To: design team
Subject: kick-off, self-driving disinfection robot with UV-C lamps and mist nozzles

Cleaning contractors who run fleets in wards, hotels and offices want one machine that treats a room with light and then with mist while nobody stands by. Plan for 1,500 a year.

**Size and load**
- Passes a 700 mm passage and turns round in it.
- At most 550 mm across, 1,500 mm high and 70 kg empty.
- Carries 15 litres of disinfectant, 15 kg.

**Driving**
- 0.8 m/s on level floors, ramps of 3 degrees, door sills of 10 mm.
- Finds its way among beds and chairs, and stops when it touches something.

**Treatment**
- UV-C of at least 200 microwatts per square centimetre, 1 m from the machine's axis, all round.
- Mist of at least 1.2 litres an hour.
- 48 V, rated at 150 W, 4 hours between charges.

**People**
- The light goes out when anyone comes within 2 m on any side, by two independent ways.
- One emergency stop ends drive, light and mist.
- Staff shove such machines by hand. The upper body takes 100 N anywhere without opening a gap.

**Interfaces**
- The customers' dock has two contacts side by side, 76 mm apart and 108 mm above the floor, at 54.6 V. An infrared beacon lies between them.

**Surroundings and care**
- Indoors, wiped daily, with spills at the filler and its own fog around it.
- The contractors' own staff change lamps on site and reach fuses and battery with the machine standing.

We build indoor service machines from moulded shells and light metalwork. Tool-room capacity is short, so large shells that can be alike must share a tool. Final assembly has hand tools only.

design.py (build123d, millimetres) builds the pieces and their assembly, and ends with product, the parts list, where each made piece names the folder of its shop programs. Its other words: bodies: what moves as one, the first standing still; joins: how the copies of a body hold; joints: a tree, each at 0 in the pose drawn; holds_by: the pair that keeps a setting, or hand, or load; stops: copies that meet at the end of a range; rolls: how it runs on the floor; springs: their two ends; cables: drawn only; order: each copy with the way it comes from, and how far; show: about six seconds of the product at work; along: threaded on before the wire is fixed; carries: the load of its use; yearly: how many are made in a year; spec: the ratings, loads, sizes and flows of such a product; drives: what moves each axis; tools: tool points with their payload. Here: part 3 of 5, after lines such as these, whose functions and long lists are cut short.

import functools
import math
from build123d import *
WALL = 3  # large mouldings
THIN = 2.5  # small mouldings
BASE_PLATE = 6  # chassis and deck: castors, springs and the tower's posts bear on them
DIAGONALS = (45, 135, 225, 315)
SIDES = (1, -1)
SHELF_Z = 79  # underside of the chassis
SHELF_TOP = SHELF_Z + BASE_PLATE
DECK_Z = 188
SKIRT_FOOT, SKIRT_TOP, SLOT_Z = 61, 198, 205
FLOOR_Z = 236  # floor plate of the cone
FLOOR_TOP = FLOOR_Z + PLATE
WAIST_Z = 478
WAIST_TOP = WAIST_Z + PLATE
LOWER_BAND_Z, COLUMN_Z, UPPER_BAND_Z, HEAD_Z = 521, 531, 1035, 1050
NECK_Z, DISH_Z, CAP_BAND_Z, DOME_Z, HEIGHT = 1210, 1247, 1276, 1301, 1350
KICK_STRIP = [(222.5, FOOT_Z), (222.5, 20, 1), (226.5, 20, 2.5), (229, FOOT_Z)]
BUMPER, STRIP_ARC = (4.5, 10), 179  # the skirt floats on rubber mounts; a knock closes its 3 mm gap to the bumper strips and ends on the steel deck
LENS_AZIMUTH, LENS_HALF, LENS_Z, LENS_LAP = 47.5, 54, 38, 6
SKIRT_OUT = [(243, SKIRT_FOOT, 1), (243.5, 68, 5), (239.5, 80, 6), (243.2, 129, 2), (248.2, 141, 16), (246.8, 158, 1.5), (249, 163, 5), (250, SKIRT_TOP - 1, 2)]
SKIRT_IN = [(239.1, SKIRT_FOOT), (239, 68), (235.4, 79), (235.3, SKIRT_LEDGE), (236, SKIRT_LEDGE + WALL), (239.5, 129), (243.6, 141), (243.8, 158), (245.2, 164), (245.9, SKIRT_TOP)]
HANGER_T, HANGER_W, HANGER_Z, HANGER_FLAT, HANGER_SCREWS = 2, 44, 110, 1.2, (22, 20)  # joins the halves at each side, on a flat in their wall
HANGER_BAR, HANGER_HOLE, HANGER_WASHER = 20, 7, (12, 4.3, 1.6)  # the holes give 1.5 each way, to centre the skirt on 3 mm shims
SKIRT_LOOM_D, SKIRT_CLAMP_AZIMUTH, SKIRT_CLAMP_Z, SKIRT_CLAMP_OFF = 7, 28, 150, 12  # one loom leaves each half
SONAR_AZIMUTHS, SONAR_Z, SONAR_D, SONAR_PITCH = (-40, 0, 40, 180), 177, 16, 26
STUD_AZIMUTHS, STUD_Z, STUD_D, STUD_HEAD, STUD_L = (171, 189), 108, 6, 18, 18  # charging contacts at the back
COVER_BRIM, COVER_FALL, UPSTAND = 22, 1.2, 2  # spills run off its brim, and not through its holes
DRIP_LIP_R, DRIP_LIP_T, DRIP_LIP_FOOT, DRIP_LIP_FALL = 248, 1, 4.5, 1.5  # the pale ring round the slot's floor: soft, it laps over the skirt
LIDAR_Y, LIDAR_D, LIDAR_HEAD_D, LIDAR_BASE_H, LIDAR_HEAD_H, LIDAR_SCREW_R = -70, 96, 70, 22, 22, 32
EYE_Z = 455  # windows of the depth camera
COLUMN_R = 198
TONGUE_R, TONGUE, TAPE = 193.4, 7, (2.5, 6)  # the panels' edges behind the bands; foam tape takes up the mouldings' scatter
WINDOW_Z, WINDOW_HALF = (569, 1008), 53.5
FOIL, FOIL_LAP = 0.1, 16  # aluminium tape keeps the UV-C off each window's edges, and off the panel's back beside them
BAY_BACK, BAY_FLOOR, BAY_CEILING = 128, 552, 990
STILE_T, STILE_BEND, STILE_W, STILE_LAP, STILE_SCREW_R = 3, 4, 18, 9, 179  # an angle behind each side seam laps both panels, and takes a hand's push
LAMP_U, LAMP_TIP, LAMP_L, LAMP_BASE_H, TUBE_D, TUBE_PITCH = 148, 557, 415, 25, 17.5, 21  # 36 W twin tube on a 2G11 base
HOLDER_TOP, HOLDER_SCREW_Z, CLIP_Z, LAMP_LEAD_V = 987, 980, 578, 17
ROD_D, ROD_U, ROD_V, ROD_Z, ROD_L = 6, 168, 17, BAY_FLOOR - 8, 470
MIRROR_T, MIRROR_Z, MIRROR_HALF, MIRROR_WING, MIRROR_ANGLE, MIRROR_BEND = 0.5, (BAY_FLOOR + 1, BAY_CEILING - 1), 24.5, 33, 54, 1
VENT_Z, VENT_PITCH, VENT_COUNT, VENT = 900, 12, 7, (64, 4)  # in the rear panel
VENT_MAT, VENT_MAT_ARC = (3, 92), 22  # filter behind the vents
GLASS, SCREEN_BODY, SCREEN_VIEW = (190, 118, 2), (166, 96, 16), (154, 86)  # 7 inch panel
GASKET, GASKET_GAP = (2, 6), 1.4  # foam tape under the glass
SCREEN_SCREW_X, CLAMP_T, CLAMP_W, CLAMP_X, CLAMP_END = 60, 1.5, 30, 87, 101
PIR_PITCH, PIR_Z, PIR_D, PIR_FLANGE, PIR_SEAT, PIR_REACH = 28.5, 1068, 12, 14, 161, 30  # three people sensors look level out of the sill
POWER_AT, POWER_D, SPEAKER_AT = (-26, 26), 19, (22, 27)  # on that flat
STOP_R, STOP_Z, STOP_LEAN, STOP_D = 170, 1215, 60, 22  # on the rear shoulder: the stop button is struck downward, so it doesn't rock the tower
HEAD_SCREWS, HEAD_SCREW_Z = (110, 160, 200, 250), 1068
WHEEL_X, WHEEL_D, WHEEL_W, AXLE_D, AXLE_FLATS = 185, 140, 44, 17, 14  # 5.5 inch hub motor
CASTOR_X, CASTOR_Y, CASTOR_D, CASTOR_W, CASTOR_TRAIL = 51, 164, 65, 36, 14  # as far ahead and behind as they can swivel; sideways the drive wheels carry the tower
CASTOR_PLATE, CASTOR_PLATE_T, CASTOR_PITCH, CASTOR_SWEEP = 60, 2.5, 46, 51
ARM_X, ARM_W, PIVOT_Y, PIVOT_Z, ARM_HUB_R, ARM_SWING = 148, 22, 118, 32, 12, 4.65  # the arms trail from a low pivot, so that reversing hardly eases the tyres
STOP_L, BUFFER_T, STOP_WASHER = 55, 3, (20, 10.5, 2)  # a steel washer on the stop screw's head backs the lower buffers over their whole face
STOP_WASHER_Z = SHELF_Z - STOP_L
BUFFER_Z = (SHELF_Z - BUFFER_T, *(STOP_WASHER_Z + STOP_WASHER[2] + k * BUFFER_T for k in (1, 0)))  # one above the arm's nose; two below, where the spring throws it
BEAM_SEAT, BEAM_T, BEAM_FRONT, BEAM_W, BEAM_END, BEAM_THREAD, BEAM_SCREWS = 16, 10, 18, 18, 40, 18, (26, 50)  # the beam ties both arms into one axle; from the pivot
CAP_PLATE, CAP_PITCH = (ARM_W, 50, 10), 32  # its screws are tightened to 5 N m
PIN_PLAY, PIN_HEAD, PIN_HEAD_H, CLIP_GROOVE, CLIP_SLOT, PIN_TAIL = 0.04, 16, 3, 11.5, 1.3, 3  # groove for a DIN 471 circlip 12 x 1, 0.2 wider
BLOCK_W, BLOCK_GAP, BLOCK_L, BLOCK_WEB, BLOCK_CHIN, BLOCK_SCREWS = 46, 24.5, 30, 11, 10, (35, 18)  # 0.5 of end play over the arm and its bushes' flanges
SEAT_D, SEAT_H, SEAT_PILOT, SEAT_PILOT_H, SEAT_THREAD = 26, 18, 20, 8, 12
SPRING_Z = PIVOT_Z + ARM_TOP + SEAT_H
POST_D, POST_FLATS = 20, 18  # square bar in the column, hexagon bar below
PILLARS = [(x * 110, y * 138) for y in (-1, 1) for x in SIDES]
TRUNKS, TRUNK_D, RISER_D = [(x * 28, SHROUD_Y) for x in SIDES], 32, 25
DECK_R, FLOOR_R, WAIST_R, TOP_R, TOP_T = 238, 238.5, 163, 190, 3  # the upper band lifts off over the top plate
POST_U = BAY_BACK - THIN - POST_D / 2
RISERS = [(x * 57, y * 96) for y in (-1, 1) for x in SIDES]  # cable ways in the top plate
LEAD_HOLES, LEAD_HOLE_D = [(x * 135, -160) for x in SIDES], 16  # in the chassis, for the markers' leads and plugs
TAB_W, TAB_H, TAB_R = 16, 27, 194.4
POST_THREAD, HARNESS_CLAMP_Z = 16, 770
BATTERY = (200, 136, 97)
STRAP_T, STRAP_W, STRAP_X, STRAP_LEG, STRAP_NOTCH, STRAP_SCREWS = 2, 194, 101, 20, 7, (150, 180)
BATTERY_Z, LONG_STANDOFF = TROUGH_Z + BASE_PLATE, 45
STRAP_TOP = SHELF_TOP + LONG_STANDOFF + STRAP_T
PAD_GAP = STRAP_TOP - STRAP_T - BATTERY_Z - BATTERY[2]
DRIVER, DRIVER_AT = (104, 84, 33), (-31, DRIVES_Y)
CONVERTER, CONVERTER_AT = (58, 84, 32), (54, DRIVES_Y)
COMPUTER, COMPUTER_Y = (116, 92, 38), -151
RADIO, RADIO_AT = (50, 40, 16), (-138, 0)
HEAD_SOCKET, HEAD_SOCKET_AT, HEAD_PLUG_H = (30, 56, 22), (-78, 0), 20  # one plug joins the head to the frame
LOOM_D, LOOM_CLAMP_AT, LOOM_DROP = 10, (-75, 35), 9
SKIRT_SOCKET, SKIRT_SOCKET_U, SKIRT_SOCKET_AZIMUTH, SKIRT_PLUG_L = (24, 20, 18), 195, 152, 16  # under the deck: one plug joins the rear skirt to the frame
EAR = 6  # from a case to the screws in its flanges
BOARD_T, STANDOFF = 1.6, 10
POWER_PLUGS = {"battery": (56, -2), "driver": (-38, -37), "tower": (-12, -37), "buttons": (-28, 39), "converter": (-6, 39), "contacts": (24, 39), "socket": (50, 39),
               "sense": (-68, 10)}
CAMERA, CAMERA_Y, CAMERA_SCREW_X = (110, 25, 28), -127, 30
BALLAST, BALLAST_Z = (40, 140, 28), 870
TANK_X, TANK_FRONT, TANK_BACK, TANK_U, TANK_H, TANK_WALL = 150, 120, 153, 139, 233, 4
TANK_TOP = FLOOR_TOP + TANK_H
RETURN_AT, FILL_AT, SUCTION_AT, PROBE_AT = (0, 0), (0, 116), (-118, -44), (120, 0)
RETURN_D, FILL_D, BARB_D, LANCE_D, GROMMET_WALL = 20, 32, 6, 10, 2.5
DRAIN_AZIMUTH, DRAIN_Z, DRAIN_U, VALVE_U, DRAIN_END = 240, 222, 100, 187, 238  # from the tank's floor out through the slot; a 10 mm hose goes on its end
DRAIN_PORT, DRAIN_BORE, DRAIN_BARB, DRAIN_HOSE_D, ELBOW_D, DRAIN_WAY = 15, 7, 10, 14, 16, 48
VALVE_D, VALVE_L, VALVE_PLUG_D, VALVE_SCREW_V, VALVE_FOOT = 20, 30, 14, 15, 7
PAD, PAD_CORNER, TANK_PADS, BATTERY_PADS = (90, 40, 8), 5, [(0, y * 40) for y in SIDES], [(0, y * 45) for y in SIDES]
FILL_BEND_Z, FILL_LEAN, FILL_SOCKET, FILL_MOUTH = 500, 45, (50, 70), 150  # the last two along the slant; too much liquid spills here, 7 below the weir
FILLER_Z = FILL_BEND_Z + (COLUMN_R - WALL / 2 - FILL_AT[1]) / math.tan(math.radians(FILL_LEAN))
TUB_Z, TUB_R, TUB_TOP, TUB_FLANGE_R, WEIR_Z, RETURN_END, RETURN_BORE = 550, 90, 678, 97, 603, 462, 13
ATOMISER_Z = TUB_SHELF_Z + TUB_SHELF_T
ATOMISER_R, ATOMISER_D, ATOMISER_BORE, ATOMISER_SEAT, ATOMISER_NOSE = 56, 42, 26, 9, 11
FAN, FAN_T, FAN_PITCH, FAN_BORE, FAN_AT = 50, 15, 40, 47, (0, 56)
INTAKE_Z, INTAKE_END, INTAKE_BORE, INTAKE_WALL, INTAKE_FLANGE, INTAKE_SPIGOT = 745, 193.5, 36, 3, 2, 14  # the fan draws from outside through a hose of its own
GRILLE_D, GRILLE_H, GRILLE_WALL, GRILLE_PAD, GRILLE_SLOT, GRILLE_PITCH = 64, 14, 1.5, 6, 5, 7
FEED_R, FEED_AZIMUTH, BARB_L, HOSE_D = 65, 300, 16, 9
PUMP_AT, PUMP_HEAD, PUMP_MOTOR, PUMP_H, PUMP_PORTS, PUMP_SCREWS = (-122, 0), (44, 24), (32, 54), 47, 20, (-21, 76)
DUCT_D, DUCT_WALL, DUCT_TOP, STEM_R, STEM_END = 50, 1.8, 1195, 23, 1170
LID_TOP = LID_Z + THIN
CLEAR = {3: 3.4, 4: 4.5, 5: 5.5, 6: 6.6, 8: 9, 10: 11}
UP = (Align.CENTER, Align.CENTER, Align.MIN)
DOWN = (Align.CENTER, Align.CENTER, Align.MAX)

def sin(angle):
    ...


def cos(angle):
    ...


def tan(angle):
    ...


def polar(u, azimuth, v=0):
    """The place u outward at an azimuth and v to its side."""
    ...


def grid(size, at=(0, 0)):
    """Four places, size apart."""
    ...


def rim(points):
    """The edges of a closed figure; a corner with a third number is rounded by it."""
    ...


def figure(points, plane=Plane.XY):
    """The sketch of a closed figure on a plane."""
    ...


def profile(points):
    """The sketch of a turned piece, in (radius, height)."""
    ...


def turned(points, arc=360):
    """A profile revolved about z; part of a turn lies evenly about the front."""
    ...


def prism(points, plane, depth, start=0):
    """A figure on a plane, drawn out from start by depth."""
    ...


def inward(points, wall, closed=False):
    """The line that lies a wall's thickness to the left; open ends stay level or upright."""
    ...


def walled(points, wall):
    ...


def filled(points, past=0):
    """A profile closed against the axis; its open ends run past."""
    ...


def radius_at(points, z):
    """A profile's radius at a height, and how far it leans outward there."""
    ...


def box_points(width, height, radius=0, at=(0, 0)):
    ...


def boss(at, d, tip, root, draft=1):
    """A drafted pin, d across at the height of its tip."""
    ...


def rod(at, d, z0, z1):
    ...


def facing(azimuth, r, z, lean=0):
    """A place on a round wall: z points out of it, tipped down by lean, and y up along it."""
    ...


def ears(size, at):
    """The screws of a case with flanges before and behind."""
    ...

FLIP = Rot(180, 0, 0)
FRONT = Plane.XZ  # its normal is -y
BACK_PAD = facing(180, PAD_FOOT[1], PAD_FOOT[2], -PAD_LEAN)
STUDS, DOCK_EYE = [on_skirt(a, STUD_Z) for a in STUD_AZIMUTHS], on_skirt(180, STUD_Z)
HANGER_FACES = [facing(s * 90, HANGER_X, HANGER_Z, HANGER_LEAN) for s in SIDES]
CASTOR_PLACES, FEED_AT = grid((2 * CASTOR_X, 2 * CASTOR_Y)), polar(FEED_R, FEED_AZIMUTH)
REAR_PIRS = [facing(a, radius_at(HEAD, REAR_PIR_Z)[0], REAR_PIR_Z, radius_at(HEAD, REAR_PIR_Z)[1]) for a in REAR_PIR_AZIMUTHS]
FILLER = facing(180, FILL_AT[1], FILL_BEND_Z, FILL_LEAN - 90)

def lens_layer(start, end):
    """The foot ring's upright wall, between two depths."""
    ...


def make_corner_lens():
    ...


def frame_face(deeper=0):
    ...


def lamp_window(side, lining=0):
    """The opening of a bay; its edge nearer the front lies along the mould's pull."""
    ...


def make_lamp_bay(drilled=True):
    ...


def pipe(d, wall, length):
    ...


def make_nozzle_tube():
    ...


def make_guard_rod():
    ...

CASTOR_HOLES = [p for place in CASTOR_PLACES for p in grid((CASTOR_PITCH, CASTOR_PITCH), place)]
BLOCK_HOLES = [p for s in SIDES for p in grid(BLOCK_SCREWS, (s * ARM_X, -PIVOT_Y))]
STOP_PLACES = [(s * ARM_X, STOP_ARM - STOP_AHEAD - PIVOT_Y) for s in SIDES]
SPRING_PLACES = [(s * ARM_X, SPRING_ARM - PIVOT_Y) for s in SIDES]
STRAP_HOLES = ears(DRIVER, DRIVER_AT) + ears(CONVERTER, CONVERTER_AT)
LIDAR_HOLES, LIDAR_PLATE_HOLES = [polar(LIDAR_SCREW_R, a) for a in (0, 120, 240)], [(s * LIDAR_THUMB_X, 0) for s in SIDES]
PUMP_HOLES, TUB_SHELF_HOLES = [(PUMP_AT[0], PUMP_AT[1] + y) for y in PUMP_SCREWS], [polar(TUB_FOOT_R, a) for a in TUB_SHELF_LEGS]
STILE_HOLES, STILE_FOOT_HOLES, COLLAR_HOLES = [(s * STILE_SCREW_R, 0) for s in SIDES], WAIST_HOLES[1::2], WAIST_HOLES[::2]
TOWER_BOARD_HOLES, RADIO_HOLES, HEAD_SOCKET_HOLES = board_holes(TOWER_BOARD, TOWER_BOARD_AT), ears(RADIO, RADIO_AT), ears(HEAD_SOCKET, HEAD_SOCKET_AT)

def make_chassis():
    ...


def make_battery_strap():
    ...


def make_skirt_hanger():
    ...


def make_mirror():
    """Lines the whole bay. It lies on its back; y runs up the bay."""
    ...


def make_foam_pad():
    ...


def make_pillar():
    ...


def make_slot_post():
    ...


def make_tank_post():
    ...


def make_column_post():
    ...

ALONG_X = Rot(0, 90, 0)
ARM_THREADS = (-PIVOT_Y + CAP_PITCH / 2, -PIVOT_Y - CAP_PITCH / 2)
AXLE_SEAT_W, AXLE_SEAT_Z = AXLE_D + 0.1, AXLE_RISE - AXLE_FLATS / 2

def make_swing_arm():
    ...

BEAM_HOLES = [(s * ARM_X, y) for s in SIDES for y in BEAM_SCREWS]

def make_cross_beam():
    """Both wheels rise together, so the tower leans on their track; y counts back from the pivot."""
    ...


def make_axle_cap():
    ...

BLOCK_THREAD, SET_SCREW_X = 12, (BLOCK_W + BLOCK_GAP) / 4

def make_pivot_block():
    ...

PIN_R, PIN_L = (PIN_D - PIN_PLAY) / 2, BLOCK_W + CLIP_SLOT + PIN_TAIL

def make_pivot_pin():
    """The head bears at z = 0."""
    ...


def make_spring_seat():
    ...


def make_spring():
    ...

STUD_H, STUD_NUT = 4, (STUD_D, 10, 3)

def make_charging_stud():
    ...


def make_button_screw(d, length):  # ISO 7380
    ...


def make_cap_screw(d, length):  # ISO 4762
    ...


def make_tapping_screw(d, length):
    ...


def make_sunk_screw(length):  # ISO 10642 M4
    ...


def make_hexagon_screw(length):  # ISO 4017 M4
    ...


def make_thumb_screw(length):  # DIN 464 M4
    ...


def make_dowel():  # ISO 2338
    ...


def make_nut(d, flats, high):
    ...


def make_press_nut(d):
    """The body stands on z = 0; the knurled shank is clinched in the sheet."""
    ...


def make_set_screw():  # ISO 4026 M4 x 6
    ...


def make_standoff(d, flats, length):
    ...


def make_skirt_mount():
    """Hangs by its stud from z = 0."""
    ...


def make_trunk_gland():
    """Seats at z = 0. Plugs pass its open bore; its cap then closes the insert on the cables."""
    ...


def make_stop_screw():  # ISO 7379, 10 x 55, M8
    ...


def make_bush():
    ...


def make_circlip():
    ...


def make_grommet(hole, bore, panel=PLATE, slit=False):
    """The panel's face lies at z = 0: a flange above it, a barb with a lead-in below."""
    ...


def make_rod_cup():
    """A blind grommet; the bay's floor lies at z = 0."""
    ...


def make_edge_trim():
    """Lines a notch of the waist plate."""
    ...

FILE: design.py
def make_harness_clamp():
    """Sticks on the side of the right front post, and closes round the cables under their grommet."""
    u, v = (RISERS[0][0] - RISERS[0][1]) * cos(45), (RISERS[0][0] + RISERS[0][1]) * cos(45)
    with BuildPart() as clamp:
        add([prism(box_points(2, 18, at=(-POST_D / 2 - 1, -POST_U)), Plane.XY, 18, -9), prism(box_points(-v - POST_D / 2 - 1, 4, at=((v - POST_D / 2 - 1) / 2, -u - 1)), Plane.XY, 8, -4)])
        add(rod((v, -u), 21, -4, 4))
        add(rod((v, -u), 18.5, -4, 4), mode=Mode.SUBTRACT)
    return clamp.part


def make_loom_clamp():
    """Sticks under the head's roof at z = 0."""
    eye = Pos(0, 0, -LOOM_DROP) * ALONG_X
    with BuildPart() as clamp:
        Box(20, 20, 3, align=DOWN)
        add(eye * rod((0, 0), LOOM_D + 4, -4, 4))
        add(eye * rod((0, 0), LOOM_D, -4, 4), mode=Mode.SUBTRACT)
    return clamp.part


SKIRT_CLAMP_R = radius_at(SKIRT_IN, SKIRT_CLAMP_Z)[0] - SKIRT_CLAMP_OFF


def make_skirt_clamp():
    """Sticks inside the skirt, and takes the loom's pull off sensors and terminals."""
    wall = [(radius_at(SKIRT_IN, z)[0], z) for z in (SKIRT_CLAMP_Z - 7, SKIRT_CLAMP_Z + 7)]
    eye, low, high = (0, -SKIRT_CLAMP_R), SKIRT_CLAMP_Z - 4, SKIRT_CLAMP_Z + 4
    with BuildPart() as clamp:
        add([turned(walled(wall, 2), 6), prism(box_points(4, SKIRT_CLAMP_OFF - 1, at=(0, -SKIRT_CLAMP_R - SKIRT_CLAMP_OFF / 2 + 0.5)), Plane.XY, high - low, low)])
        add(rod(eye, SKIRT_LOOM_D + 4, low, high))
        add(rod(eye, SKIRT_LOOM_D, low, high), mode=Mode.SUBTRACT)
    return clamp.part


def make_drip_lip():
    top, foot = SLOT_Z - COVER_FALL, DECK_R + DRIP_LIP_T
    with BuildPart() as lip:
        revolve(profile([(DECK_R, top), (DECK_R, top - DRIP_LIP_FOOT), (foot, top - DRIP_LIP_FOOT), (foot, top - DRIP_LIP_T), (DRIP_LIP_R, top - DRIP_LIP_FALL - DRIP_LIP_T),
            (DRIP_LIP_R, top - DRIP_LIP_FALL)]))
    return lip.part


def make_vent_filter():
    with BuildPart() as mat:
        add(turned(box_points(*VENT_MAT, at=(COLUMN_R - WALL - VENT_MAT[0] / 2, VENT_Z + (VENT_COUNT - 1) * VENT_PITCH / 2)), VENT_MAT_ARC))
    return mat.part


def make_filler_collar():
    """Sticks behind the rear panel and grips the fill mouth, so that dribbles stay outside."""
    with BuildPart() as collar:
        add(Rot(0, 0, 180) * turned(box_points(1.5, 72, at=(COLUMN_R - WALL - 0.75, FILLER_Z)), 18))
        add(FILLER * rod((0, 0), FILL_D - 0.6, 0, FILL_MOUTH), mode=Mode.SUBTRACT)
    return collar.part


def make_window_foil():
    """Is stuck round a window from behind by its elastic acrylic adhesive, and folded out over the edges; it ends flush with the panel's face."""
    lap = box_points(2 * (WINDOW_HALF + FOIL_LAP), WINDOW_Z[1] - WINDOW_Z[0] + 2 * FOIL_LAP, FOIL_LAP, (0, sum(WINDOW_Z) / 2))
    turn = Rot(0, 0, DIAGONALS[0])
    with BuildPart() as foil:
        extrude(turn * figure(lap, FRONT), COLUMN_R)
        add(turn * frame_face(WALL), mode=Mode.INTERSECT)
        add(lamp_window(1) & turn * frame_face())
        add([turn * frame_face(WALL + FOIL), lamp_window(1, FOIL)], mode=Mode.SUBTRACT)
    return foil.part


def make_panel_tape():
    with BuildPart() as tape:
        add(turned(box_points(*TAPE, at=(TONGUE_R + TAPE[0] / 2, 0)), 179))
    return tape.part


def make_screen_gasket():
    edge = box_points(GLASS[0] - 2, GLASS[1] - 2, 12)
    with BuildPart() as gasket:
        extrude(figure(edge), GASKET[0])
        extrude(figure(inward(edge, GASKET[1], True)), GASKET[0], mode=Mode.SUBTRACT)
    return gasket.part


def make_buffer():
    return pipe(20, 5.15, BUFFER_T)


def make_stop_washer():  # ISO 7089 M10
    outer, bore, thick = STOP_WASHER
    return pipe(outer, (outer - bore) / 2, thick)


def make_wide_washer():  # ISO 7093 M6
    return pipe(18, 5.8, 1.6)


def make_hanger_washer():  # DIN 7349 M4
    outer, bore, thick = HANGER_WASHER
    return pipe(outer, (outer - bore) / 2, thick)


def make_o_ring():
    with BuildPart() as ring:
        Torus(12.25, 1.25)
    return ring.part


# ---------------------------------------------------------------- Bought drives; a hub motor's z points out of the robot
HUB_BEARINGS, HUB_SHOULDER, AXLE_END = (-15, 13), ARM_X + ARM_W / 2 - WHEEL_X, ARM_X - ARM_W / 2 - 2 - WHEEL_X


def make_hub_stator():
    """Hollow axle with flats, spider, encoder disc and wound core."""
    r = AXLE_D / 2
    with BuildPart() as stator:
        revolve(profile([(4.5, AXLE_END), (r, AXLE_END), (r, HUB_SHOULDER), (11, HUB_SHOULDER), (11, -20.1), (r, -20.1), (r, -9.9), (12, -9.9), (12, -3), (30, -3),
            (30, -12), (36, -12), (36, -16, 2), (46, -16, 2), (46, -12),
                    (49.4, -12), (49.4, 12), (46, 12), (46, 16, 2), (36, 16, 2), (36, 12), (30, 12), (30, 3), (27, 3), (27, 5.5), (12, 5.5), (12, 7.9), (r, 7.9),
                    (r, 18), (0, 18), (0, 0), (4.5, 0)]))
        with Locations(*[(s * (AXLE_FLATS / 2 + 2), 0, AXLE_END) for s in SIDES]):
            Box(4, AXLE_D, HUB_SHOULDER - AXLE_END, align=UP, mode=Mode.SUBTRACT)
    return stator.part


def make_hub_rotor():
    """Magnet ring between two covers, each with a bearing seat."""
    half = WHEEL_W / 2
    with BuildPart() as rotor:
        revolve(profile([(11.5, -half), (57, -half, 1), (57, half, 1), (0, half), (0, 19), (14, 19), (14, 18), (17.5, 18), (17.5, 8), (22, 8), (22, 18.5), (50, 18.5),
            (50, -18.5), (22, -18.5), (22, -10), (17.5, -10), (17.5, -20), (14, -20), (14, -20.5), (11.5, -20.5)]))
    return rotor.part


def make_hub_tyre():
    with BuildPart() as tyre:
        revolve(profile([(57, -WHEEL_W / 2), (WHEEL_D / 2, -WHEEL_W / 2, 9), (WHEEL_D / 2, WHEEL_W / 2, 9), (57, WHEEL_W / 2)]))
    return tyre.part


def make_hub_bearing():
    with BuildPart() as bearing:
        revolve(profile([(AXLE_D / 2 + 0.03, -5), (11.4, -5), (11.4, -4.4), (15, -4.4), (15, -5), (17.5, -5), (17.5, 5), (15, 5), (15, 4.4), (11.4, 4.4), (11.4, 5),
            (AXLE_D / 2 + 0.03, 5)]))
    return bearing.part


CASTOR_AXLE, CASTOR_WHEEL_W = (0, CASTOR_TRAIL, CASTOR_D / 2 - SHELF_Z), 12


def make_castor_stem():
    """Plate, ball race and kingpin. It seats at z = 0; the wheels trail towards +y."""
    with BuildPart() as stem:
        with BuildSketch():
            RectangleRounded(CASTOR_PLATE, CASTOR_PLATE, 6)
            with GridLocations(CASTOR_PITCH, CASTOR_PITCH, 2, 2):
                Circle(CLEAR[5] / 2, mode=Mode.SUBTRACT)
        extrude(amount=-CASTOR_PLATE_T)
        revolve(profile(filled([(4, -36), (4, -9), (17, -9, 2), (17, -CASTOR_PLATE_T)])))
    return stem.part


def make_castor_fork():
    gap = CASTOR_W - 2 * CASTOR_WHEEL_W - 0.6
    with BuildPart() as fork:
        extrude(figure([(-8, -9.1, 2), (-8, -44, 4), (CASTOR_TRAIL + 14, -66, 10), (CASTOR_TRAIL + 18, -30, 12), (14, -9.1, 4)], Plane.YZ.offset(-gap / 2)), gap)
        add([rod((0, 0), 32, -12.5, -9.1), Pos(*CASTOR_AXLE) * ALONG_X * rod((0, 0), 6, 4 - CASTOR_W / 2, CASTOR_W / 2 - 4)])
        add(rod((0, 0), 8.2, -36.2, 0), mode=Mode.SUBTRACT)
    return fork.part


def make_castor_wheel():
    inner, outer = CASTOR_W / 2 - CASTOR_WHEEL_W, CASTOR_W / 2
    with BuildPart() as wheel:
        revolve(profile([(3.1, inner), (CASTOR_D / 2, inner, 3), (CASTOR_D / 2, outer, 3), (25, outer), (24, outer - 1.5), (8, outer - 1.5), (7, outer), (0, outer),
            (0, outer - 3.9), (3.1, outer - 3.9)]))
    return wheel.part


def make_fan_frame():
    with BuildPart() as frame:
        with BuildSketch():
            RectangleRounded(FAN, FAN, 4)
            Circle(FAN_BORE / 2, mode=Mode.SUBTRACT)
            with GridLocations(FAN_PITCH, FAN_PITCH, 2, 2):
                Circle(2.15, mode=Mode.SUBTRACT)
        extrude(amount=FAN_T)
        with PolarLocations(FAN_BORE / 4, 3):
            Box(FAN_BORE / 2 + 1, 3, 2, align=UP)
        add([rod((0, 0), 24, 0, 2), rod((0, 0), 6, 0, 10)])
    return frame.part


def make_fan_rotor():
    with BuildPart() as rotor:
        revolve(profile([(3.1, 2.3), (12, 2.3), (12, FAN_T - 1, 1), (0, FAN_T - 1), (0, 10.1), (3.1, 10.1)]))
        with Locations((0, 0, 8)):
            with PolarLocations(16.5, 7):
                Box(11, 11, 1, rotation=(45, 0, 0))
    return rotor.part


PUMP_AXIS = PUMP_H - PUMP_HEAD[0] / 2
PUMP_SOCKET = Pos(0, PUMP_MOTOR[1], PUMP_AXIS + PUMP_MOTOR[0] / 2)
PUMP_OUT, PUMP_IN = ((PUMP_AT[0] + s * PUMP_PORTS / 2, PUMP_AT[1]) for s in SIDES)


def make_pump():
    """Rollers in its head squeeze a hose, so it primes itself from dry, and pumps either way."""
    shaft, port, top = facing(180, 0, PUMP_AXIS), PUMP_PORTS / 2, PUMP_H + BARB_L
    with BuildPart() as pump:
        with BuildSketch():
            with Locations((0, sum(PUMP_SCREWS) / 2)):
                RectangleRounded(28, PUMP_SCREWS[1] - PUMP_SCREWS[0] + 14, 6)
            with Locations(*[(0, y) for y in PUMP_SCREWS]):
                Circle(CLEAR[4] / 2, mode=Mode.SUBTRACT)
        extrude(amount=3)
        Box(24, PUMP_HEAD[1], PUMP_AXIS, align=UP)
        add([shaft * rod((0, 0), PUMP_HEAD[0], -PUMP_HEAD[1] / 2, PUMP_HEAD[1] / 2), shaft * rod((0, 0), PUMP_MOTOR[0], 0, PUMP_HEAD[1] / 2 + PUMP_MOTOR[1])])
        add([socket(PUMP_SOCKET), *(rod((s * port, 0), BARB_D, PUMP_AXIS, top) for s in SIDES)])
        add(Plane.XZ * swept([(-port, top), (-port, PUMP_AXIS - 15, port), (port, PUMP_AXIS - 15, port), (port, top)], Face(Wire.make_circle(2))), mode=Mode.SUBTRACT)
    return pump.part


def make_atomiser():
    body = TUB_Z - ATOMISER_Z
    nose = ATOMISER_BORE / 2 - 0.1
    with BuildPart() as atomiser:
        revolve(profile(filled([(ATOMISER_D / 2, 0), (ATOMISER_D / 2, body), (nose, body), (nose, body + 3), (11, body + 3), (11, body + 6.4), (nose, body + 6.4),
            (nose, body + ATOMISER_NOSE - 1), (nose - 1, body + ATOMISER_NOSE)])))
        add(rod((0, 0), 20, body + ATOMISER_NOSE - 1.5, body + ATOMISER_NOSE), mode=Mode.SUBTRACT)  # the piezo disc
        add(socket(facing(0, ATOMISER_D / 2 - 1, body / 2)))
    return atomiser.part


# ---------------------------------------------------------------- Bought electrics
SOCKET_H, SIDE_SOCKET_Z = 5, 18


def socket(place):
    """A keyed socket that stands out of a case."""
    return place * prism([(-5, -4), (5, -4), (5, 2), (3, 4), (-5, 4)], Plane.XY, SOCKET_H + 1, -1)


def case(size, sockets):
    """A finned case on a flange with four holes."""
    length, width, height = size
    with BuildPart() as unit:
        with BuildSketch():
            RectangleRounded(length, width + 4 * EAR, 3)
            with Locations(*ears(size, (0, 0))):
                Circle(CLEAR[4] / 2, mode=Mode.SUBTRACT)
        extrude(amount=3)
        Box(length, width, height, align=UP)
        with Locations((0, 0, height)):
            with GridLocations(0, 6, 1, int(width / 16)):
                Box(length, 3, 4, align=DOWN, mode=Mode.SUBTRACT)
        add([socket(place) for place in sockets.values()])
    return unit.part


def rear_socket(size, x):
    return Pos(x, 0) * facing(180, size[1] / 2, SIDE_SOCKET_Z)


def end_socket(size, side, y=0):
    return Pos(0, y) * facing(90 * side, size[0] / 2, SIDE_SOCKET_Z)


DRIVER_SOCKETS = {"left": rear_socket(DRIVER, -28), "supply": rear_socket(DRIVER, 0), "right": rear_socket(DRIVER, 28), "bus": end_socket(DRIVER, -1)}
CONVERTER_SOCKETS = {"in": rear_socket(CONVERTER, -12), "tower": rear_socket(CONVERTER, 12), "computer": end_socket(CONVERTER, 1)}
COMPUTER_PORTS = (("right marker", "lidar", "rear skirt", "camera", "light", "battery", "supply"),
    ("front skirt", "left marker", "front bumper", "rear bumper", "screen", "sense", "bus"))  # in its ends, so that the room over it stays free
COMPUTER_SOCKETS = {name: end_socket(COMPUTER, side, 12 * (k - 3)) for row, side in zip(COMPUTER_PORTS, SIDES) for k, name in enumerate(row)}
RADIO_SOCKETS = {"data": facing(0, RADIO[1] / 2, 9)}
BATTERY_SOCKET, BATTERY_DATA = (Pos(x, 0) * facing(a, BATTERY[1] / 2, BATTERY[2] - 14) for x, a in ((POWER_PLUGS["battery"][0], 180), (20, 180)))
SONAR_SOCKET, CAMERA_SOCKET = Pos(0, 0, -13.8) * FLIP, Pos(0, -9) * facing(90, CAMERA[0] / 2, 0)
SCREEN_SOCKETS = {name: Pos(x, -28, -SCREEN_BODY[2]) * FLIP for name, x in (("loom", -42), ("speaker", -22))}
BALLAST_SOCKETS = {name: Pos(x, 0) * facing(180, BALLAST[1] / 2, 16) for name, x in (("supply", 13), ("lamp", -13))}


def make_wheel_driver():
    return case(DRIVER, DRIVER_SOCKETS)


def make_converter():
    return case(CONVERTER, CONVERTER_SOCKETS)


def make_computer():
    return case(COMPUTER, COMPUTER_SOCKETS)


def make_radio():
    with BuildPart() as radio:
        add([case(RADIO, RADIO_SOCKETS), rod((-14, 14), 8, RADIO[2], 110)])
    return radio.part


HEAD_KEY = [(-9, -22), (9, -22), (9, 18), (5, 22), (-9, 22)]


def make_head_socket():
    with BuildPart() as receptacle:
        add(case(HEAD_SOCKET, {}))
        add(prism(HEAD_KEY, Plane.XY, -12, HEAD_SOCKET[2]), mode=Mode.SUBTRACT)
    return receptacle.part


def make_head_plug():
    with BuildPart() as plug:
        add([prism(HEAD_KEY, Plane.XY, -12), prism(box_points(24, 50, 4), Plane.XY, HEAD_PLUG_H)])
    return plug.part


SKIRT_KEY = [(-7, -5), (7, -5), (7, 3), (5, 5), (-7, 5)]
SKIRT_MOUTH = facing(-90, SKIRT_SOCKET[0] / 2, SKIRT_SOCKET[2] / 2 + 1)


def make_skirt_socket():
    with BuildPart() as receptacle:
        with BuildSketch():
            RectangleRounded(SKIRT_SOCKET[0], SKIRT_SOCKET[1] + 4 * EAR, 3)
            with GridLocations(0, SKIRT_SOCKET[1] + 2 * EAR, 1, 2):
                Circle(CLEAR[4] / 2, mode=Mode.SUBTRACT)
        extrude(amount=3)
        Box(*SKIRT_SOCKET, align=UP)
        add(SKIRT_MOUTH * prism(SKIRT_KEY, Plane.XY, -10), mode=Mode.SUBTRACT)
    return receptacle.part


def make_skirt_plug():
    with BuildPart() as plug:
        add([prism(SKIRT_KEY, Plane.XY, -10), prism(box_points(18, 14, 3), Plane.XY, SKIRT_PLUG_L)])
    return plug.part


def make_battery():
    with BuildPart() as battery:
        Box(*BATTERY, align=UP)
        fillet(battery.edges(), 4)
        add([socket(BATTERY_SOCKET), socket(BATTERY_DATA)])
    return battery.part


def make_lidar_base():
    with BuildPart() as base:
        revolve(profile(filled([(LIDAR_D / 2, 0), (LIDAR_D / 2, LIDAR_BASE_H - 2, 2), (38, LIDAR_BASE_H), (8, LIDAR_BASE_H), (8, LIDAR_BASE_H + 13)])))
        add([socket(Pos()), *(rod(p, 4, 0, 8) for p in LIDAR_HOLES)], mode=Mode.SUBTRACT)
    return base.part


def make_lidar_head():
    with BuildPart() as head:
        revolve(profile([(8.1, 0.3), (LIDAR_HEAD_D / 2, 0.3), (LIDAR_HEAD_D / 2, LIDAR_HEAD_H, 3), (0, LIDAR_HEAD_H), (0, 13.1), (8.1, 13.1)]))
        add([facing(0, LIDAR_HEAD_D / 2, 9) * rod((s * 11, 0), 11, -5, 1) for s in SIDES], mode=Mode.SUBTRACT)  # laser and receiver
    return head.part


def make_sonar():
    with BuildPart() as sonar:
        with Locations((0, 0, -5.8)):
            Box(46, 16.4, 8, align=DOWN)
        add([rod((s * SONAR_PITCH / 2, 0), SONAR_D - 0.1, -6, -0.5) for s in SIDES])
        add(socket(SONAR_SOCKET))
    return sonar.part


def make_depth_camera():
    with BuildPart() as camera:
        extrude(figure(box_points(CAMERA[0], CAMERA[2], 10), FRONT), CAMERA[1])
        add(socket(CAMERA_SOCKET))
        add([facing(0, CAMERA[1], 0) * rod((x, 0), d, -1.5, 1) for x, d in ((-40, 16), (0, 10), (40, 16))], mode=Mode.SUBTRACT)
        add([facing(0, 0, 0) * rod((s * CAMERA_SCREW_X, 0), 4, 0, 8) for s in SIDES], mode=Mode.SUBTRACT)
    return camera.part


def make_screen():
    with BuildPart() as screen:
        extrude(figure(box_points(*GLASS[:2], 13)), GLASS[2])
        extrude(figure(box_points(*SCREEN_BODY[:2], 3)), -SCREEN_BODY[2])
        add([socket(place) for place in SCREEN_SOCKETS.values()])
        extrude(figure(box_points(*SCREEN_VIEW), Plane.XY.offset(GLASS[2] - 0.3)), 1, mode=Mode.SUBTRACT)
        add([rod((s * SCREEN_SCREW_X, 0), 4, -SCREEN_BODY[2], 8 - SCREEN_BODY[2]) for s in SIDES], mode=Mode.SUBTRACT)
    return screen.part


EYE_SOCKET = Pos(0, 0, -3) * FLIP


def make_eye(d, reach):
    """An infrared sensor: its flange bears at z = 0, and its lens is a dome."""
    with BuildPart() as sensor:
        revolve(profile([(0, -3), (PIR_FLANGE / 2, -3), (PIR_FLANGE / 2, 0), (d / 2, 0), (d / 2, reach, d / 2 - 0.5), (0, reach)]))
        add(socket(EYE_SOCKET))
    return sensor.part


def make_stop_body():
    with BuildPart() as body:
        revolve(profile([(0, -13), (STOP_D / 2, -13), (STOP_D / 2, 0), (14.75, 0), (14.75, 11, 1.2), (9.2, 11), (9.2, 5), (0, 5)]))
    return body.part


def make_stop_head():
    with BuildPart() as head:
        revolve(profile(filled([(9, 10.2), (9, 20), (20, 20, 1.5), (20, 39, 9.5), (5, 39)])))
    return head.part


def make_stop_contacts():
    with BuildPart() as contacts:
        add([prism(box_points(29.5, 29.5, 2), Plane.XY, -6, -13), prism(box_points(20, 38), Plane.XY, -28, -19)])
    return contacts.part


def make_panel_barrel(d, head, depth, sunk):
    """A button or socket that a nut holds in a panel."""
    with BuildPart() as barrel:
        revolve(profile([(0, -depth), (d / 2, -depth), (d / 2, 0), (head / 2, 0), (head / 2, 2, 1), (0.38 * d, 2), (0.38 * d, 2 - sunk), (0, 2 - sunk)]))
    return barrel.part


def make_speaker():
    with BuildPart() as speaker:
        revolve(profile([(0, -5.5), (8.5, -5.5), (8.5, -3), (16.3, -3), (20, -0.7), (20, 0), (17.4, 0), (7, -2), (0, -1.5)]))
    return speaker.part


def make_bumper():
    with BuildPart() as bumper:
        add(turned(box_points(*BUMPER, 1, (DECK_R + BUMPER[0] / 2, DECK_Z + BUMPER[1] / 2)), STRIP_ARC))
    return bumper.part


def make_kick_strip():
    with BuildPart() as strip:
        add(turned(KICK_STRIP, STRIP_ARC))
    return strip.part


def make_marker():
    with BuildPart() as marker:
        add(lens_layer(THIN + 1.5, THIN + 3.5) & prism(box_points(90, 10, at=(0, 48)), FRONT, 80, 180))
    return marker.part


def make_light_ring(r):
    return pipe(2 * r + 8, 8, 2)


# ---------------------------------------------------------------- Lamps; they lie as the mirror does, with y up the bay
LAMP_OUT, LAMP_TOP = LAMP_U - BAY_BACK, LAMP_TIP + LAMP_L
LAMP_BASE, LAMP_PINS = (43.6, 23.6), (-14.5, -5.5, 5.5, 14.5)  # 2G11
LAMP_GROOVE_W, LAMP_GROOVE_DEEP, LAMP_GROOVE_DOWN, HOLDER_RIB_W, HOLDER_PLAY = 4, 3, 6.5, 3.6, 0.2  # the 2G11 base's two retaining grooves, and the holder's ribs in them
LAMP_GROOVE_X, LAMP_GROOVE_TOP = LAMP_BASE[0] / 2 - LAMP_GROOVE_DEEP, LAMP_TOP - LAMP_GROOVE_DOWN
UP_BAY = Pos(0, 0, LAMP_OUT) * Rot(-90, 0, 0)


def beside_base(start, width):
    """The section of a groove or rib on each narrow side of the lamp's base, from start outward."""
    return [box_points(2 * LAMP_GROOVE_DEEP, width, at=(s * (start + LAMP_GROOVE_DEEP), LAMP_GROOVE_TOP - width / 2)) for s in SIDES]


def make_lamp():
    tube = turned(filled([(3, LAMP_TIP), (TUBE_D / 2, LAMP_TIP, 5), (TUBE_D / 2, LAMP_TOP - 1)]))
    with BuildPart() as lamp:
        add([UP_BAY * Pos(s * TUBE_PITCH / 2, 0) * tube for s in SIDES])
        add(UP_BAY * Pos(0, 0, LAMP_TIP + 45) * ALONG_X * rod((0, 0), 8, -TUBE_PITCH / 2, TUBE_PITCH / 2))  # the bridge between the tubes
        add(UP_BAY * prism(box_points(*LAMP_BASE, 10), Plane.XY, -LAMP_BASE_H, LAMP_TOP))
        add([prism(groove, Plane.XY, 2 * LAMP_OUT) for groove in beside_base(LAMP_GROOVE_X, LAMP_GROOVE_W)], mode=Mode.SUBTRACT)
        add([UP_BAY * rod((x, 0), 2.4, LAMP_TOP, LAMP_TOP + 6) for x in LAMP_PINS])
    return lamp.part


def make_lamp_holder():
    """The lamp slides in from the front: its pins into the slots, its base onto two ribs, from which it hangs."""
    low, high, deep, seat = LAMP_TOP - LAMP_BASE_H, HOLDER_TOP, LAMP_OUT + 11, LAMP_OUT - LAMP_BASE[1] / 2
    with BuildPart() as holder:
        extrude(figure([(-23, MIRROR_T), (23, MIRROR_T), (28, 8), (28, deep, 3), (-28, deep, 3), (-28, 8)], Plane.XZ.offset(-high)), high - low)
        extrude(figure(box_points(LAMP_BASE[0] + 0.2, LAMP_BASE_H + 1, at=(0, LAMP_TOP + HOLDER_PLAY - LAMP_BASE_H / 2 - 0.5)), Plane.XY.offset(seat)), deep,
            mode=Mode.SUBTRACT)
        add([prism(rib, Plane.XY, deep - seat, seat) for rib in beside_base(LAMP_GROOVE_X + HOLDER_PLAY, HOLDER_RIB_W)])
        add([prism(box_points(2.4, 13, at=(x, LAMP_TOP)), Plane.XY, deep, LAMP_OUT - 1.2) for x in LAMP_PINS], mode=Mode.SUBTRACT)
        add([rod((0, HOLDER_SCREW_Z), CLEAR[4], 0, deep), rod((0, HOLDER_SCREW_Z), 8.2, 4, deep)], mode=Mode.SUBTRACT)
    return holder.part


def make_lamp_clip():
    half = (TUBE_PITCH + TUBE_D) / 2
    jaw = [(half - 2, LAMP_OUT + 8), (half + 0.5, LAMP_OUT + 2), (half + 0.5, MIRROR_T, 2)]
    line = [*((-p[0], *p[1:]) for p in jaw), *jaw[::-1]]
    with BuildPart() as clip:
        extrude(figure(walled(line, 0.6), Plane.XZ.offset(-CLIP_Z - 6)), 12)
        add(rod((0, CLIP_Z), CLEAR[4], 0, 3), mode=Mode.SUBTRACT)
    return clip.part


def make_ballast():
    with BuildPart() as ballast:
        Box(*BALLAST, align=UP)
        Box(BALLAST[0], BALLAST[1] + 4 * EAR, 2, align=UP)
        add([socket(place) for place in BALLAST_SOCKETS.values()])
        with GridLocations(0, BALLAST[1] + 2 * EAR, 1, 2):
            Cylinder(CLEAR[4] / 2, 2, align=UP, mode=Mode.SUBTRACT)
    return ballast.part


# ---------------------------------------------------------------- Bought plumbing
def swept(points, section):
    path = Wire(rim(points)[:-1])
    return Solid.sweep(Plane(path @ 0, z_dir=path % 0) * section, path)


def tubing(points, d, bore):
    """A hose or pipe along a line in the xz plane."""
    return Plane.XZ * swept(points, Face(Wire.make_circle(d / 2), [Wire.make_circle(bore / 2)]))

def make_fill_pipe():
    slant = (FILL_SOCKET[0] * sin(FILL_LEAN), FILL_BEND_Z + FILL_SOCKET[0] * cos(FILL_LEAN))
    with BuildPart() as bend:
        add(Pos(*FILL_AT) * Rot(0, 0, 90) * tubing([(0, TANK_TOP - 15), (0, FILL_BEND_Z, 40), slant], FILL_D, FILL_D - 4))
        add(FILLER * turned([(FILL_D / 2 - 1, FILL_SOCKET[0] - 3), (FILL_D / 2 + 2, FILL_SOCKET[0] - 3), (FILL_D / 2 + 2, FILL_SOCKET[1]), (FILL_D / 2, FILL_SOCKET[1]),
            (FILL_D / 2, FILL_SOCKET[0]), (FILL_D / 2 - 1, FILL_SOCKET[0])]))
    return bend.part


def make_fill_mouth():
    return pipe(FILL_D, 2, FILL_MOUTH - FILL_SOCKET[0])


UPWARD = Rot(-90, 0, 0)  # in the drain's fittings, z points outward and y up
DRAIN_HOSE = (ELBOW_D / 2 + 1, VALVE_U - DRAIN_U - VALVE_L / 2 - 1)
VALVE_TOP = FLOOR_Z - DRAIN_Z


def make_drain_boss():
    """An elbow whose mouth lies flush with the tank's floor."""
    wall = FLOOR_TOP - DRAIN_Z
    with BuildPart() as fitting:
        add(UPWARD * turned(filled([(ELBOW_D / 2, -ELBOW_D / 2), (ELBOW_D / 2, wall - 3), (11, wall - 3), (11, wall), (DRAIN_PORT / 2, wall), (DRAIN_PORT / 2, wall + TANK_WALL)])))
        add(rod((0, 0), DRAIN_BARB, 0, ELBOW_D / 2 + BARB_L))
        add([UPWARD * rod((0, 0), DRAIN_BORE + 2, -4.5, wall + TANK_WALL), rod((0, 0), DRAIN_BORE, 0, ELBOW_D / 2 + BARB_L)], mode=Mode.SUBTRACT)
    return fitting.part


def make_drain_tube():
    return pipe(DRAIN_HOSE_D, (DRAIN_HOSE_D - DRAIN_BARB + 1) / 2, DRAIN_HOSE[1] - DRAIN_HOSE[0])


def make_drain_valve():
    ends = (-VALVE_L / 2 - BARB_L, DRAIN_END - VALVE_U)
    with BuildPart() as valve:
        extrude(figure(box_points(VALVE_D, VALVE_L, 4), Plane.XZ.offset(-VALVE_D / 2)), VALVE_D)
        extrude(figure(box_points(2 * VALVE_SCREW_V + 10, 12, 3), Plane.XZ.offset(-VALVE_TOP)), VALVE_FOOT)
        add(rod((0, 0), DRAIN_BARB, *ends))
        add([rod((0, 0), DRAIN_BORE, *ends), UPWARD * rod((0, 0), VALVE_PLUG_D + 0.06, -VALVE_D / 2, 7.05)], mode=Mode.SUBTRACT)
        add([UPWARD * rod((s * VALVE_SCREW_V, 0), 4, VALVE_TOP - VALVE_FOOT, VALVE_TOP) for s in SIDES], mode=Mode.SUBTRACT)
    return valve.part


def make_drain_lever():
    """The valve's plug, shut; its lever swings under the outlet."""
    with BuildPart() as lever:
        add(UPWARD * rod((0, 0), VALVE_PLUG_D, -VALVE_D / 2 - 1, 7))
        add(UPWARD * Rot(0, 0, -45) * prism(box_points(16, 54, 7, (0, -19)), Plane.XY, -4, -VALVE_D / 2 - 0.3))
        add(ALONG_X * rod((0, 0), DRAIN_BORE, -VALVE_D, VALVE_D), mode=Mode.SUBTRACT)
    return lever.part


def make_drain_cap():
    """Its floor bears at z = 0."""
    r = DRAIN_BARB / 2 - 0.2
    with BuildPart() as cap:
        revolve(profile([(0, 0), (r, 0), (r, -12), (r + 1.5, -12), (r + 1.5, 2, 1), (0, 2)]))
    return cap.part


def make_duct_sleeve():
    """Is stretched over the duct's end and over the cap's stem; the head's roof stops it rising."""
    lower, upper, top = DUCT_D / 2 - 0.5, STEM_R - 0.5, NECK_Z - WALL - 0.5
    with BuildPart() as sleeve:
        revolve(profile([(lower, DUCT_TOP - 15), (lower + 3.5, DUCT_TOP - 15), (lower + 3.5, DUCT_TOP + 3, 2), (upper + 3.5, DUCT_TOP + 6), (upper + 3.5, top), (upper + 1.5, top),
            (upper, top - 3), (upper, DUCT_TOP), (lower, DUCT_TOP)]))
    return sleeve.part


SPIGOT_D, SPIGOT_BORE = INTAKE_BORE + 1, INTAKE_BORE - 2


def make_fan_flange():
    with BuildPart() as flange:
        with BuildSketch():
            RectangleRounded(FAN, FAN, 4)
            with GridLocations(FAN_PITCH, FAN_PITCH, 2, 2):
                Circle(2.15, mode=Mode.SUBTRACT)
        extrude(amount=INTAKE_FLANGE)
        add(boss((0, 0), INTAKE_BORE, INTAKE_FLANGE + INTAKE_SPIGOT, 0, 2))
        Hole(SPIGOT_BORE / 2)
    return flange.part


def make_intake_hose():
    """Keeps the mist's air, coming in or breathing back, apart from the ballasts."""
    line = [(FAN_AT[1], LID_TOP + FAN_T + INTAKE_FLANGE + 4), (FAN_AT[1], INTAKE_Z, 30), (INTAKE_END, INTAKE_Z)]
    with BuildPart() as hose:
        add(Rot(0, 0, 90) * tubing(line, INTAKE_BORE + 2 * INTAKE_WALL, INTAKE_BORE))
    return hose.part


def make_intake_grille():
    """Bears on the rear panel at z = 0 and is pushed into the hose; it is pulled out to rinse its pad, or to take the panel off."""
    r, inside, reach = GRILLE_D / 2, GRILLE_D / 2 - GRILLE_WALL, COLUMN_R - INTAKE_END + INTAKE_SPIGOT
    face = GRILLE_H - GRILLE_WALL
    with BuildPart() as grille:
        revolve(profile([(SPIGOT_BORE / 2, -reach), (INTAKE_BORE / 2 - 0.3, -reach), (SPIGOT_D / 2, 3 - reach), (SPIGOT_D / 2, 0), (r, 0), (r, GRILLE_H, 3), (0, GRILLE_H), (0, face),
            (inside, face), (inside, GRILLE_WALL), (SPIGOT_BORE / 2, GRILLE_WALL)]))
        add([prism(box_points(2 * math.sqrt((inside - 2) ** 2 - (k * GRILLE_PITCH) ** 2), GRILLE_SLOT, 2.4, (0, k * GRILLE_PITCH)), Plane.XY, 3, face - 1) for k in range(-3, 4)],
            mode=Mode.SUBTRACT)
    return grille.part


def make_intake_filter():
    with BuildPart() as pad:
        Cylinder(GRILLE_D / 2 - GRILLE_WALL + 0.5, GRILLE_PAD, align=DOWN)  # squeezed in its cup, so no air goes round it
    return pad.part


def make_screw_cap(d, depth):
    """Its floor bears at z = 0."""
    with BuildPart() as cap:
        revolve(profile([(0, 0), (d / 2, 0), (d / 2, -depth), (d / 2 + 3, -depth), (d / 2 + 3, 3, 1), (0, 3)]))
        with PolarLocations(d / 2 + 3.5, 12):
            Cylinder(1.2, 3 * depth, mode=Mode.SUBTRACT)
    return cap.part


def make_hose(start, end, z):
    """Arches from a barb of the pump to a tube, on which it ends at z."""
    way, top = Vector(*end) - Vector(*start), z + BARB_L + 34
    arch = [(0, WAIST_TOP + PUMP_H + 1), (0, top, way.length / 2), (way.length, top, way.length / 2), (way.length, z)]
    with BuildPart() as hose:
        add(Plane((*start, 0), x_dir=way, z_dir=(0, 0, 1)) * tubing(arch, HOSE_D, BARB_D - 1))
    return hose.part


def make_hose_clip(d):
    with BuildPart() as clip:
        Cylinder(d / 2 + 0.5, 6)
        with Locations(*[(s * 3, -d / 2 - 1.5) for s in SIDES]):
            Box(0.7, 7, 3)
        Cylinder(d / 2 - 0.2, 6, mode=Mode.SUBTRACT)
    return clip.part


def make_level_probe():
    with BuildPart() as probe:
        add([rod((0, 0), 18, 0, 14), rod((0, 0), LANCE_D, FLOOR_TOP + TANK_WALL + 15 - WAIST_TOP, 0)])
    return probe.part


# ---------------------------------------------------------------- Places
def at(places, z):
    return [Pos(*p, z) for p in places]


def skirt_inside(place, z, half):
    """Where a nut of that half width bears behind the skirt."""
    (outer, lean), (inner, inner_lean) = radius_at(SKIRT_OUT, z), radius_at(SKIRT_IN, z)
    return place * Pos(0, 0, (inner - outer) * cos(lean) - half**2 / (2 * inner) - half * abs(tan(lean - inner_lean)) / 2) * FLIP


ARMS = [Pos(s * ARM_X, -PIVOT_Y, PIVOT_Z) * Rot(0, 0, 180) for s in SIDES]
PIVOTS = [arm * Rot(0, -s * 90, 0) for arm, s in zip(ARMS, SIDES)]
HUBS = [Pos(s * WHEEL_X, 0, WHEEL_D / 2) * Rot(0, s * 90, 0) for s in SIDES]
CAP_Z = AXLE_SEAT_Z + AXLE_FLATS
CASTORS = at(CASTOR_PLACES, SHELF_Z)
BEAM = Pos(0, -PIVOT_Y, PIVOT_Z + BEAM_SEAT)
BAYS = [facing(a, BAY_BACK, 0) for a in DIAGONALS]
WINDOWS = [Rot(0, 0, a) * side for a in (0, 180) for side in (Pos(), Pos(0, 0, sum(WINDOW_Z)) * Rot(0, 180, 0))]  # a panel's left window is its right one upside down
BALLASTS = [facing(a + 180, POST_D / 2 - POST_U, BALLAST_Z) for a in DIAGONALS]
LENSES = [Rot(0, 0, s * LENS_AZIMUTH) for s in SIDES]
DRIVER_PLACE, CONVERTER_PLACE, COMPUTER_PLACE = Pos(*DRIVER_AT, STRAP_TOP), Pos(*CONVERTER_AT, STRAP_TOP), Pos(0, COMPUTER_Y, SHELF_TOP)
BATTERY_PLACE, CAMERA_PLACE, PUMP_PLACE = Pos(0, 0, BATTERY_Z), Pos(0, CAMERA_Y, EYE_Z), Pos(*PUMP_AT, WAIST_TOP)
TOP_Z = HEAD_Z + TOP_T
POWER_BOARD_Z, TOWER_BOARD_Z = SHELF_TOP + STANDOFF, TOP_Z + STANDOFF
POWER, SPEAKER = (BACK_PAD * Pos(*p) for p in (POWER_AT, SPEAKER_AT))
SKIRT_SOCKET_PLACE, GRILLE = Rot(0, 0, SKIRT_SOCKET_AZIMUTH) * Pos(0, -SKIRT_SOCKET_U, DECK_Z) * FLIP, facing(180, COLUMN_R, INTAKE_Z)
SKIRT_CLAMPS = (SKIRT_CLAMP_AZIMUTH, SKIRT_CLAMP_AZIMUTH + 180)
BEHIND = Pos(0, 0, -WALL) * FLIP
TAB_NUTS = [facing(a, TAB_R - TOP_T, HEAD_SCREW_Z) * FLIP for a in HEAD_SCREWS]
HANGER_NUTS = [face * Pos(*p, -HANGER_T) * FLIP for face in HANGER_FACES for p in grid(HANGER_SCREWS)]
STILE_NUTS = [p * FLIP for p in at(STILE_HOLES, HEAD_Z - STILE_T)]
STUD_SEATS = [skirt_inside(p, STUD_Z, 9) for p in STUDS]
TERMINALS = [p * Pos(0, 0, 1.6 + STUD_NUT[2]) for p in STUD_SEATS]  # between two plain nuts, so that no plastic lies in the contact
DOCK_SEAT, REAR_PIR_SEATS = skirt_inside(DOCK_EYE, STUD_Z, 8) * FLIP, [p * Pos(0, 0, -WALL - 0.15) for p in REAR_PIRS]
HEAD_SOCKET_PLACE, LOOM_CLAMP = Pos(*HEAD_SOCKET_AT, TOP_Z), Pos(*LOOM_CLAMP_AT, NECK_Z - WALL)
ROD_PLACES = [polar(ROD_U, a, s * ROD_V) for a in DIAGONALS for s in SIDES]
HARNESS_CLAMPS = [Rot(0, 0, a) * Pos(0, 0, HARNESS_CLAMP_Z) * Rot(0, 180 * (k % 2), 0) for k, a in enumerate(DIAGONALS)]

if __name__ == "__main__":
    m3x6, m4x8, m4x10, m4x12, m4x16, m5x8, m5x16, m6x16 = (make_button_screw(*size) for size in ((3, 6), (4, 8), (4, 10), (4, 12), (4, 16), (5, 8), (5, 16), (6, 16)))
    shell_screw, cap_screw = make_tapping_screw(4.2, 19), make_tapping_screw(3.5, 13)
    arm, block, pin, bush, circlip, axle_cap, seat, spring = make_swing_arm(), make_pivot_block(), make_pivot_pin(), make_bush(), make_circlip(), make_axle_cap(), make_spring_seat(), make_spring()
    stator, rotor, tyre, bearing, stop_screw, stop_nut, buffer = make_hub_stator(), make_hub_rotor(), make_hub_tyre(), make_hub_bearing(), make_stop_screw(), make_nut(8, 13, 4), make_buffer()
    stem, fork, castor_wheel = make_castor_stem(), make_castor_fork(), make_castor_wheel()
    pillar, slot_post, tank_post, column_post, standoff, pad = make_pillar(), make_slot_post(), make_tank_post(), make_column_post(), make_standoff(3, 5.5, STANDOFF), make_foam_pad()
    lens, marker, bumper, sonar, stud, stud_nut = make_corner_lens(), make_marker(), make_bumper(), make_sonar(), make_charging_stud(), make_nut(*STUD_NUT)
    small_grommet, trunk_grommet, riser_grommet = (make_grommet(hole, hole - 6, panel, slit=True) for hole, panel in ((LEAD_HOLE_D, BASE_PLATE), (TRUNK_D, BASE_PLATE), (RISER_D, TOP_T)))
    lance_seal, dowel, hanger_screw, hanger_washer, thumb_screw = make_grommet(LANCE_D + 2 * GROMMET_WALL, LANCE_D - 1), make_dowel(), make_hexagon_screw(8), make_hanger_washer(), make_thumb_screw(8)
    bay, mirror_sheet, lamp, holder, clip, guard, ballast = make_lamp_bay(), make_mirror(), make_lamp(), make_lamp_holder(), make_lamp_clip(), make_guard_rod(), make_ballast()
    atomiser, o_ring, nozzle, presence, foil = make_atomiser(), make_o_ring(), make_nozzle_tube(), make_eye(PIR_D, PIR_REACH), make_window_foil()
    m3_nut, m4_nut, cup, tape, trim, harness_clamp, hose_clip = make_press_nut(3), make_press_nut(4), make_rod_cup(), make_panel_tape(), make_edge_trim(), make_harness_clamp(), make_hose_clip(HOSE_D)
    hanger, mount, sunk_screw, long_standoff, gland = make_skirt_hanger(), make_skirt_mount(), make_sunk_screw(10), make_standoff(4, 7, LONG_STANDOFF), make_trunk_gland()
    assembly = Compound(children=[
        make_chassis(),  # Chassis-1
        *[p * pillar for p in at(PILLARS, SHELF_TOP)],  # Pillar
        *[p * FLIP * m6x16 for p in at(PILLARS, SHELF_Z)],  # Pillar screw
        *[p * stem for p in CASTORS],  # Castor stem
        *[p * fork for p in CASTORS],  # Castor fork
        *[p * Pos(*CASTOR_AXLE) * Rot(0, s * 90, 0) * castor_wheel for p in CASTORS for s in SIDES],  # Castor wheel
        *[p * FLIP * m5x8 for p in at(CASTOR_HOLES, SHELF_Z - CASTOR_PLATE_T)],  # Castor screw
        *[p * block for p in ARMS],  # Pivot block
        *[p * m5x16 for p in at(BLOCK_HOLES, SHELF_TOP)],  # Block screw
        *[p * Pos(0, 0, BLOCK_W / 2) * pin for p in PIVOTS],  # Pivot pin
        *[p * Pos(0, 0, -BLOCK_W / 2 - 0.1 - CLIP_SLOT) * circlip for p in PIVOTS],  # Circlip
        *[p * Pos(SET_SCREW_X, 0, -PIN_R - 6) * FLIP * make_set_screw() for p in ARMS],  # Set screw
        *[p * arm for p in ARMS],  # Swing arm
        *[p * Rot(0, -s * 90, 0) * Pos(0, 0, ARM_W / 2) * bush for p in ARMS for s in SIDES],  # Bush
        BEAM * make_cross_beam(),  # Cross beam-1
        *[BEAM * p * make_cap_screw(6, 25) for p in at(BEAM_HOLES, BEAM_T)],  # Beam screw
        *[p * Pos(0, -PIVOT_Y, CAP_Z) * axle_cap for p in ARMS],  # Axle cap
        *[p * Pos(0, y, CAP_Z + CAP_PLATE[2]) * make_cap_screw(6, 25) for p in ARMS for y in ARM_THREADS],  # Axle screw
        *[p * stator for p in HUBS],  # Hub stator
        *[p * rotor for p in HUBS],  # Hub rotor
        *[p * tyre for p in HUBS],  # Hub tyre
        *[p * Pos(0, 0, z) * bearing for p in HUBS for z in HUB_BEARINGS],  # Hub bearing
        *[p * seat for p in [*at(SPRING_PLACES, SPRING_Z - SEAT_H), *(q * FLIP for q in at(SPRING_PLACES, DECK_Z))]],  # Spring seat
        *[p * make_cap_screw(4, 35) for p in at(SPRING_PLACES, SPRING_Z + SEAT_PILOT_H)],  # Lower seat screw
        *[p * FLIP * make_cap_screw(4, 35) for p in at(SPRING_PLACES, DECK_Z - SEAT_H - SEAT_PILOT_H)],  # Upper seat screw
        *[p * spring for p in at(SPRING_PLACES, SPRING_Z)],  # Spring
        *[p * FLIP * stop_screw for p in at(STOP_PLACES, SHELF_Z)],  # Stop screw
        *[p * stop_nut for p in at(STOP_PLACES, SHELF_TOP)],  # Stop screw nut
        *[p * make_stop_washer() for p in at(STOP_PLACES, STOP_WASHER_Z)],  # Stop washer
        *[p * buffer for z in BUFFER_Z for p in at(STOP_PLACES, z)],  # Buffer
        BATTERY_PLACE * make_battery(),  # Battery-1
        *[p * pad for p in at(BATTERY_PADS, STRAP_TOP - STRAP_T - (PAD_GAP + PAD[2]) / 2) + at(TANK_PADS, (TANK_TOP + WAIST_Z - PAD[2]) / 2)],  # Foam pad
        make_battery_strap(),  # Battery strap-1
        *[p * m4_nut for p in [q * FLIP for q in at(STRAP_HOLES, STRAP_TOP - STRAP_T) + at(RADIO_HOLES + HEAD_SOCKET_HOLES, HEAD_Z)] + TAB_NUTS + HANGER_NUTS + STILE_NUTS],  # Press nut
        *[p * FLIP * m3_nut for p in at(TOWER_BOARD_HOLES, HEAD_Z)],  # Small press nut
        *[p * long_standoff for p in at(grid(STRAP_SCREWS), SHELF_TOP) + at(TUB_SHELF_HOLES, WAIST_TOP)],  # Long standoff
        *[p * m4x8 for p in at(grid(STRAP_SCREWS), STRAP_TOP)],  # Strap screw
        DRIVER_PLACE * make_wheel_driver(),  # Wheel driver-1
        CONVERTER_PLACE * make_converter(),  # Converter-1
        COMPUTER_PLACE * make_computer(),  # Computer-1
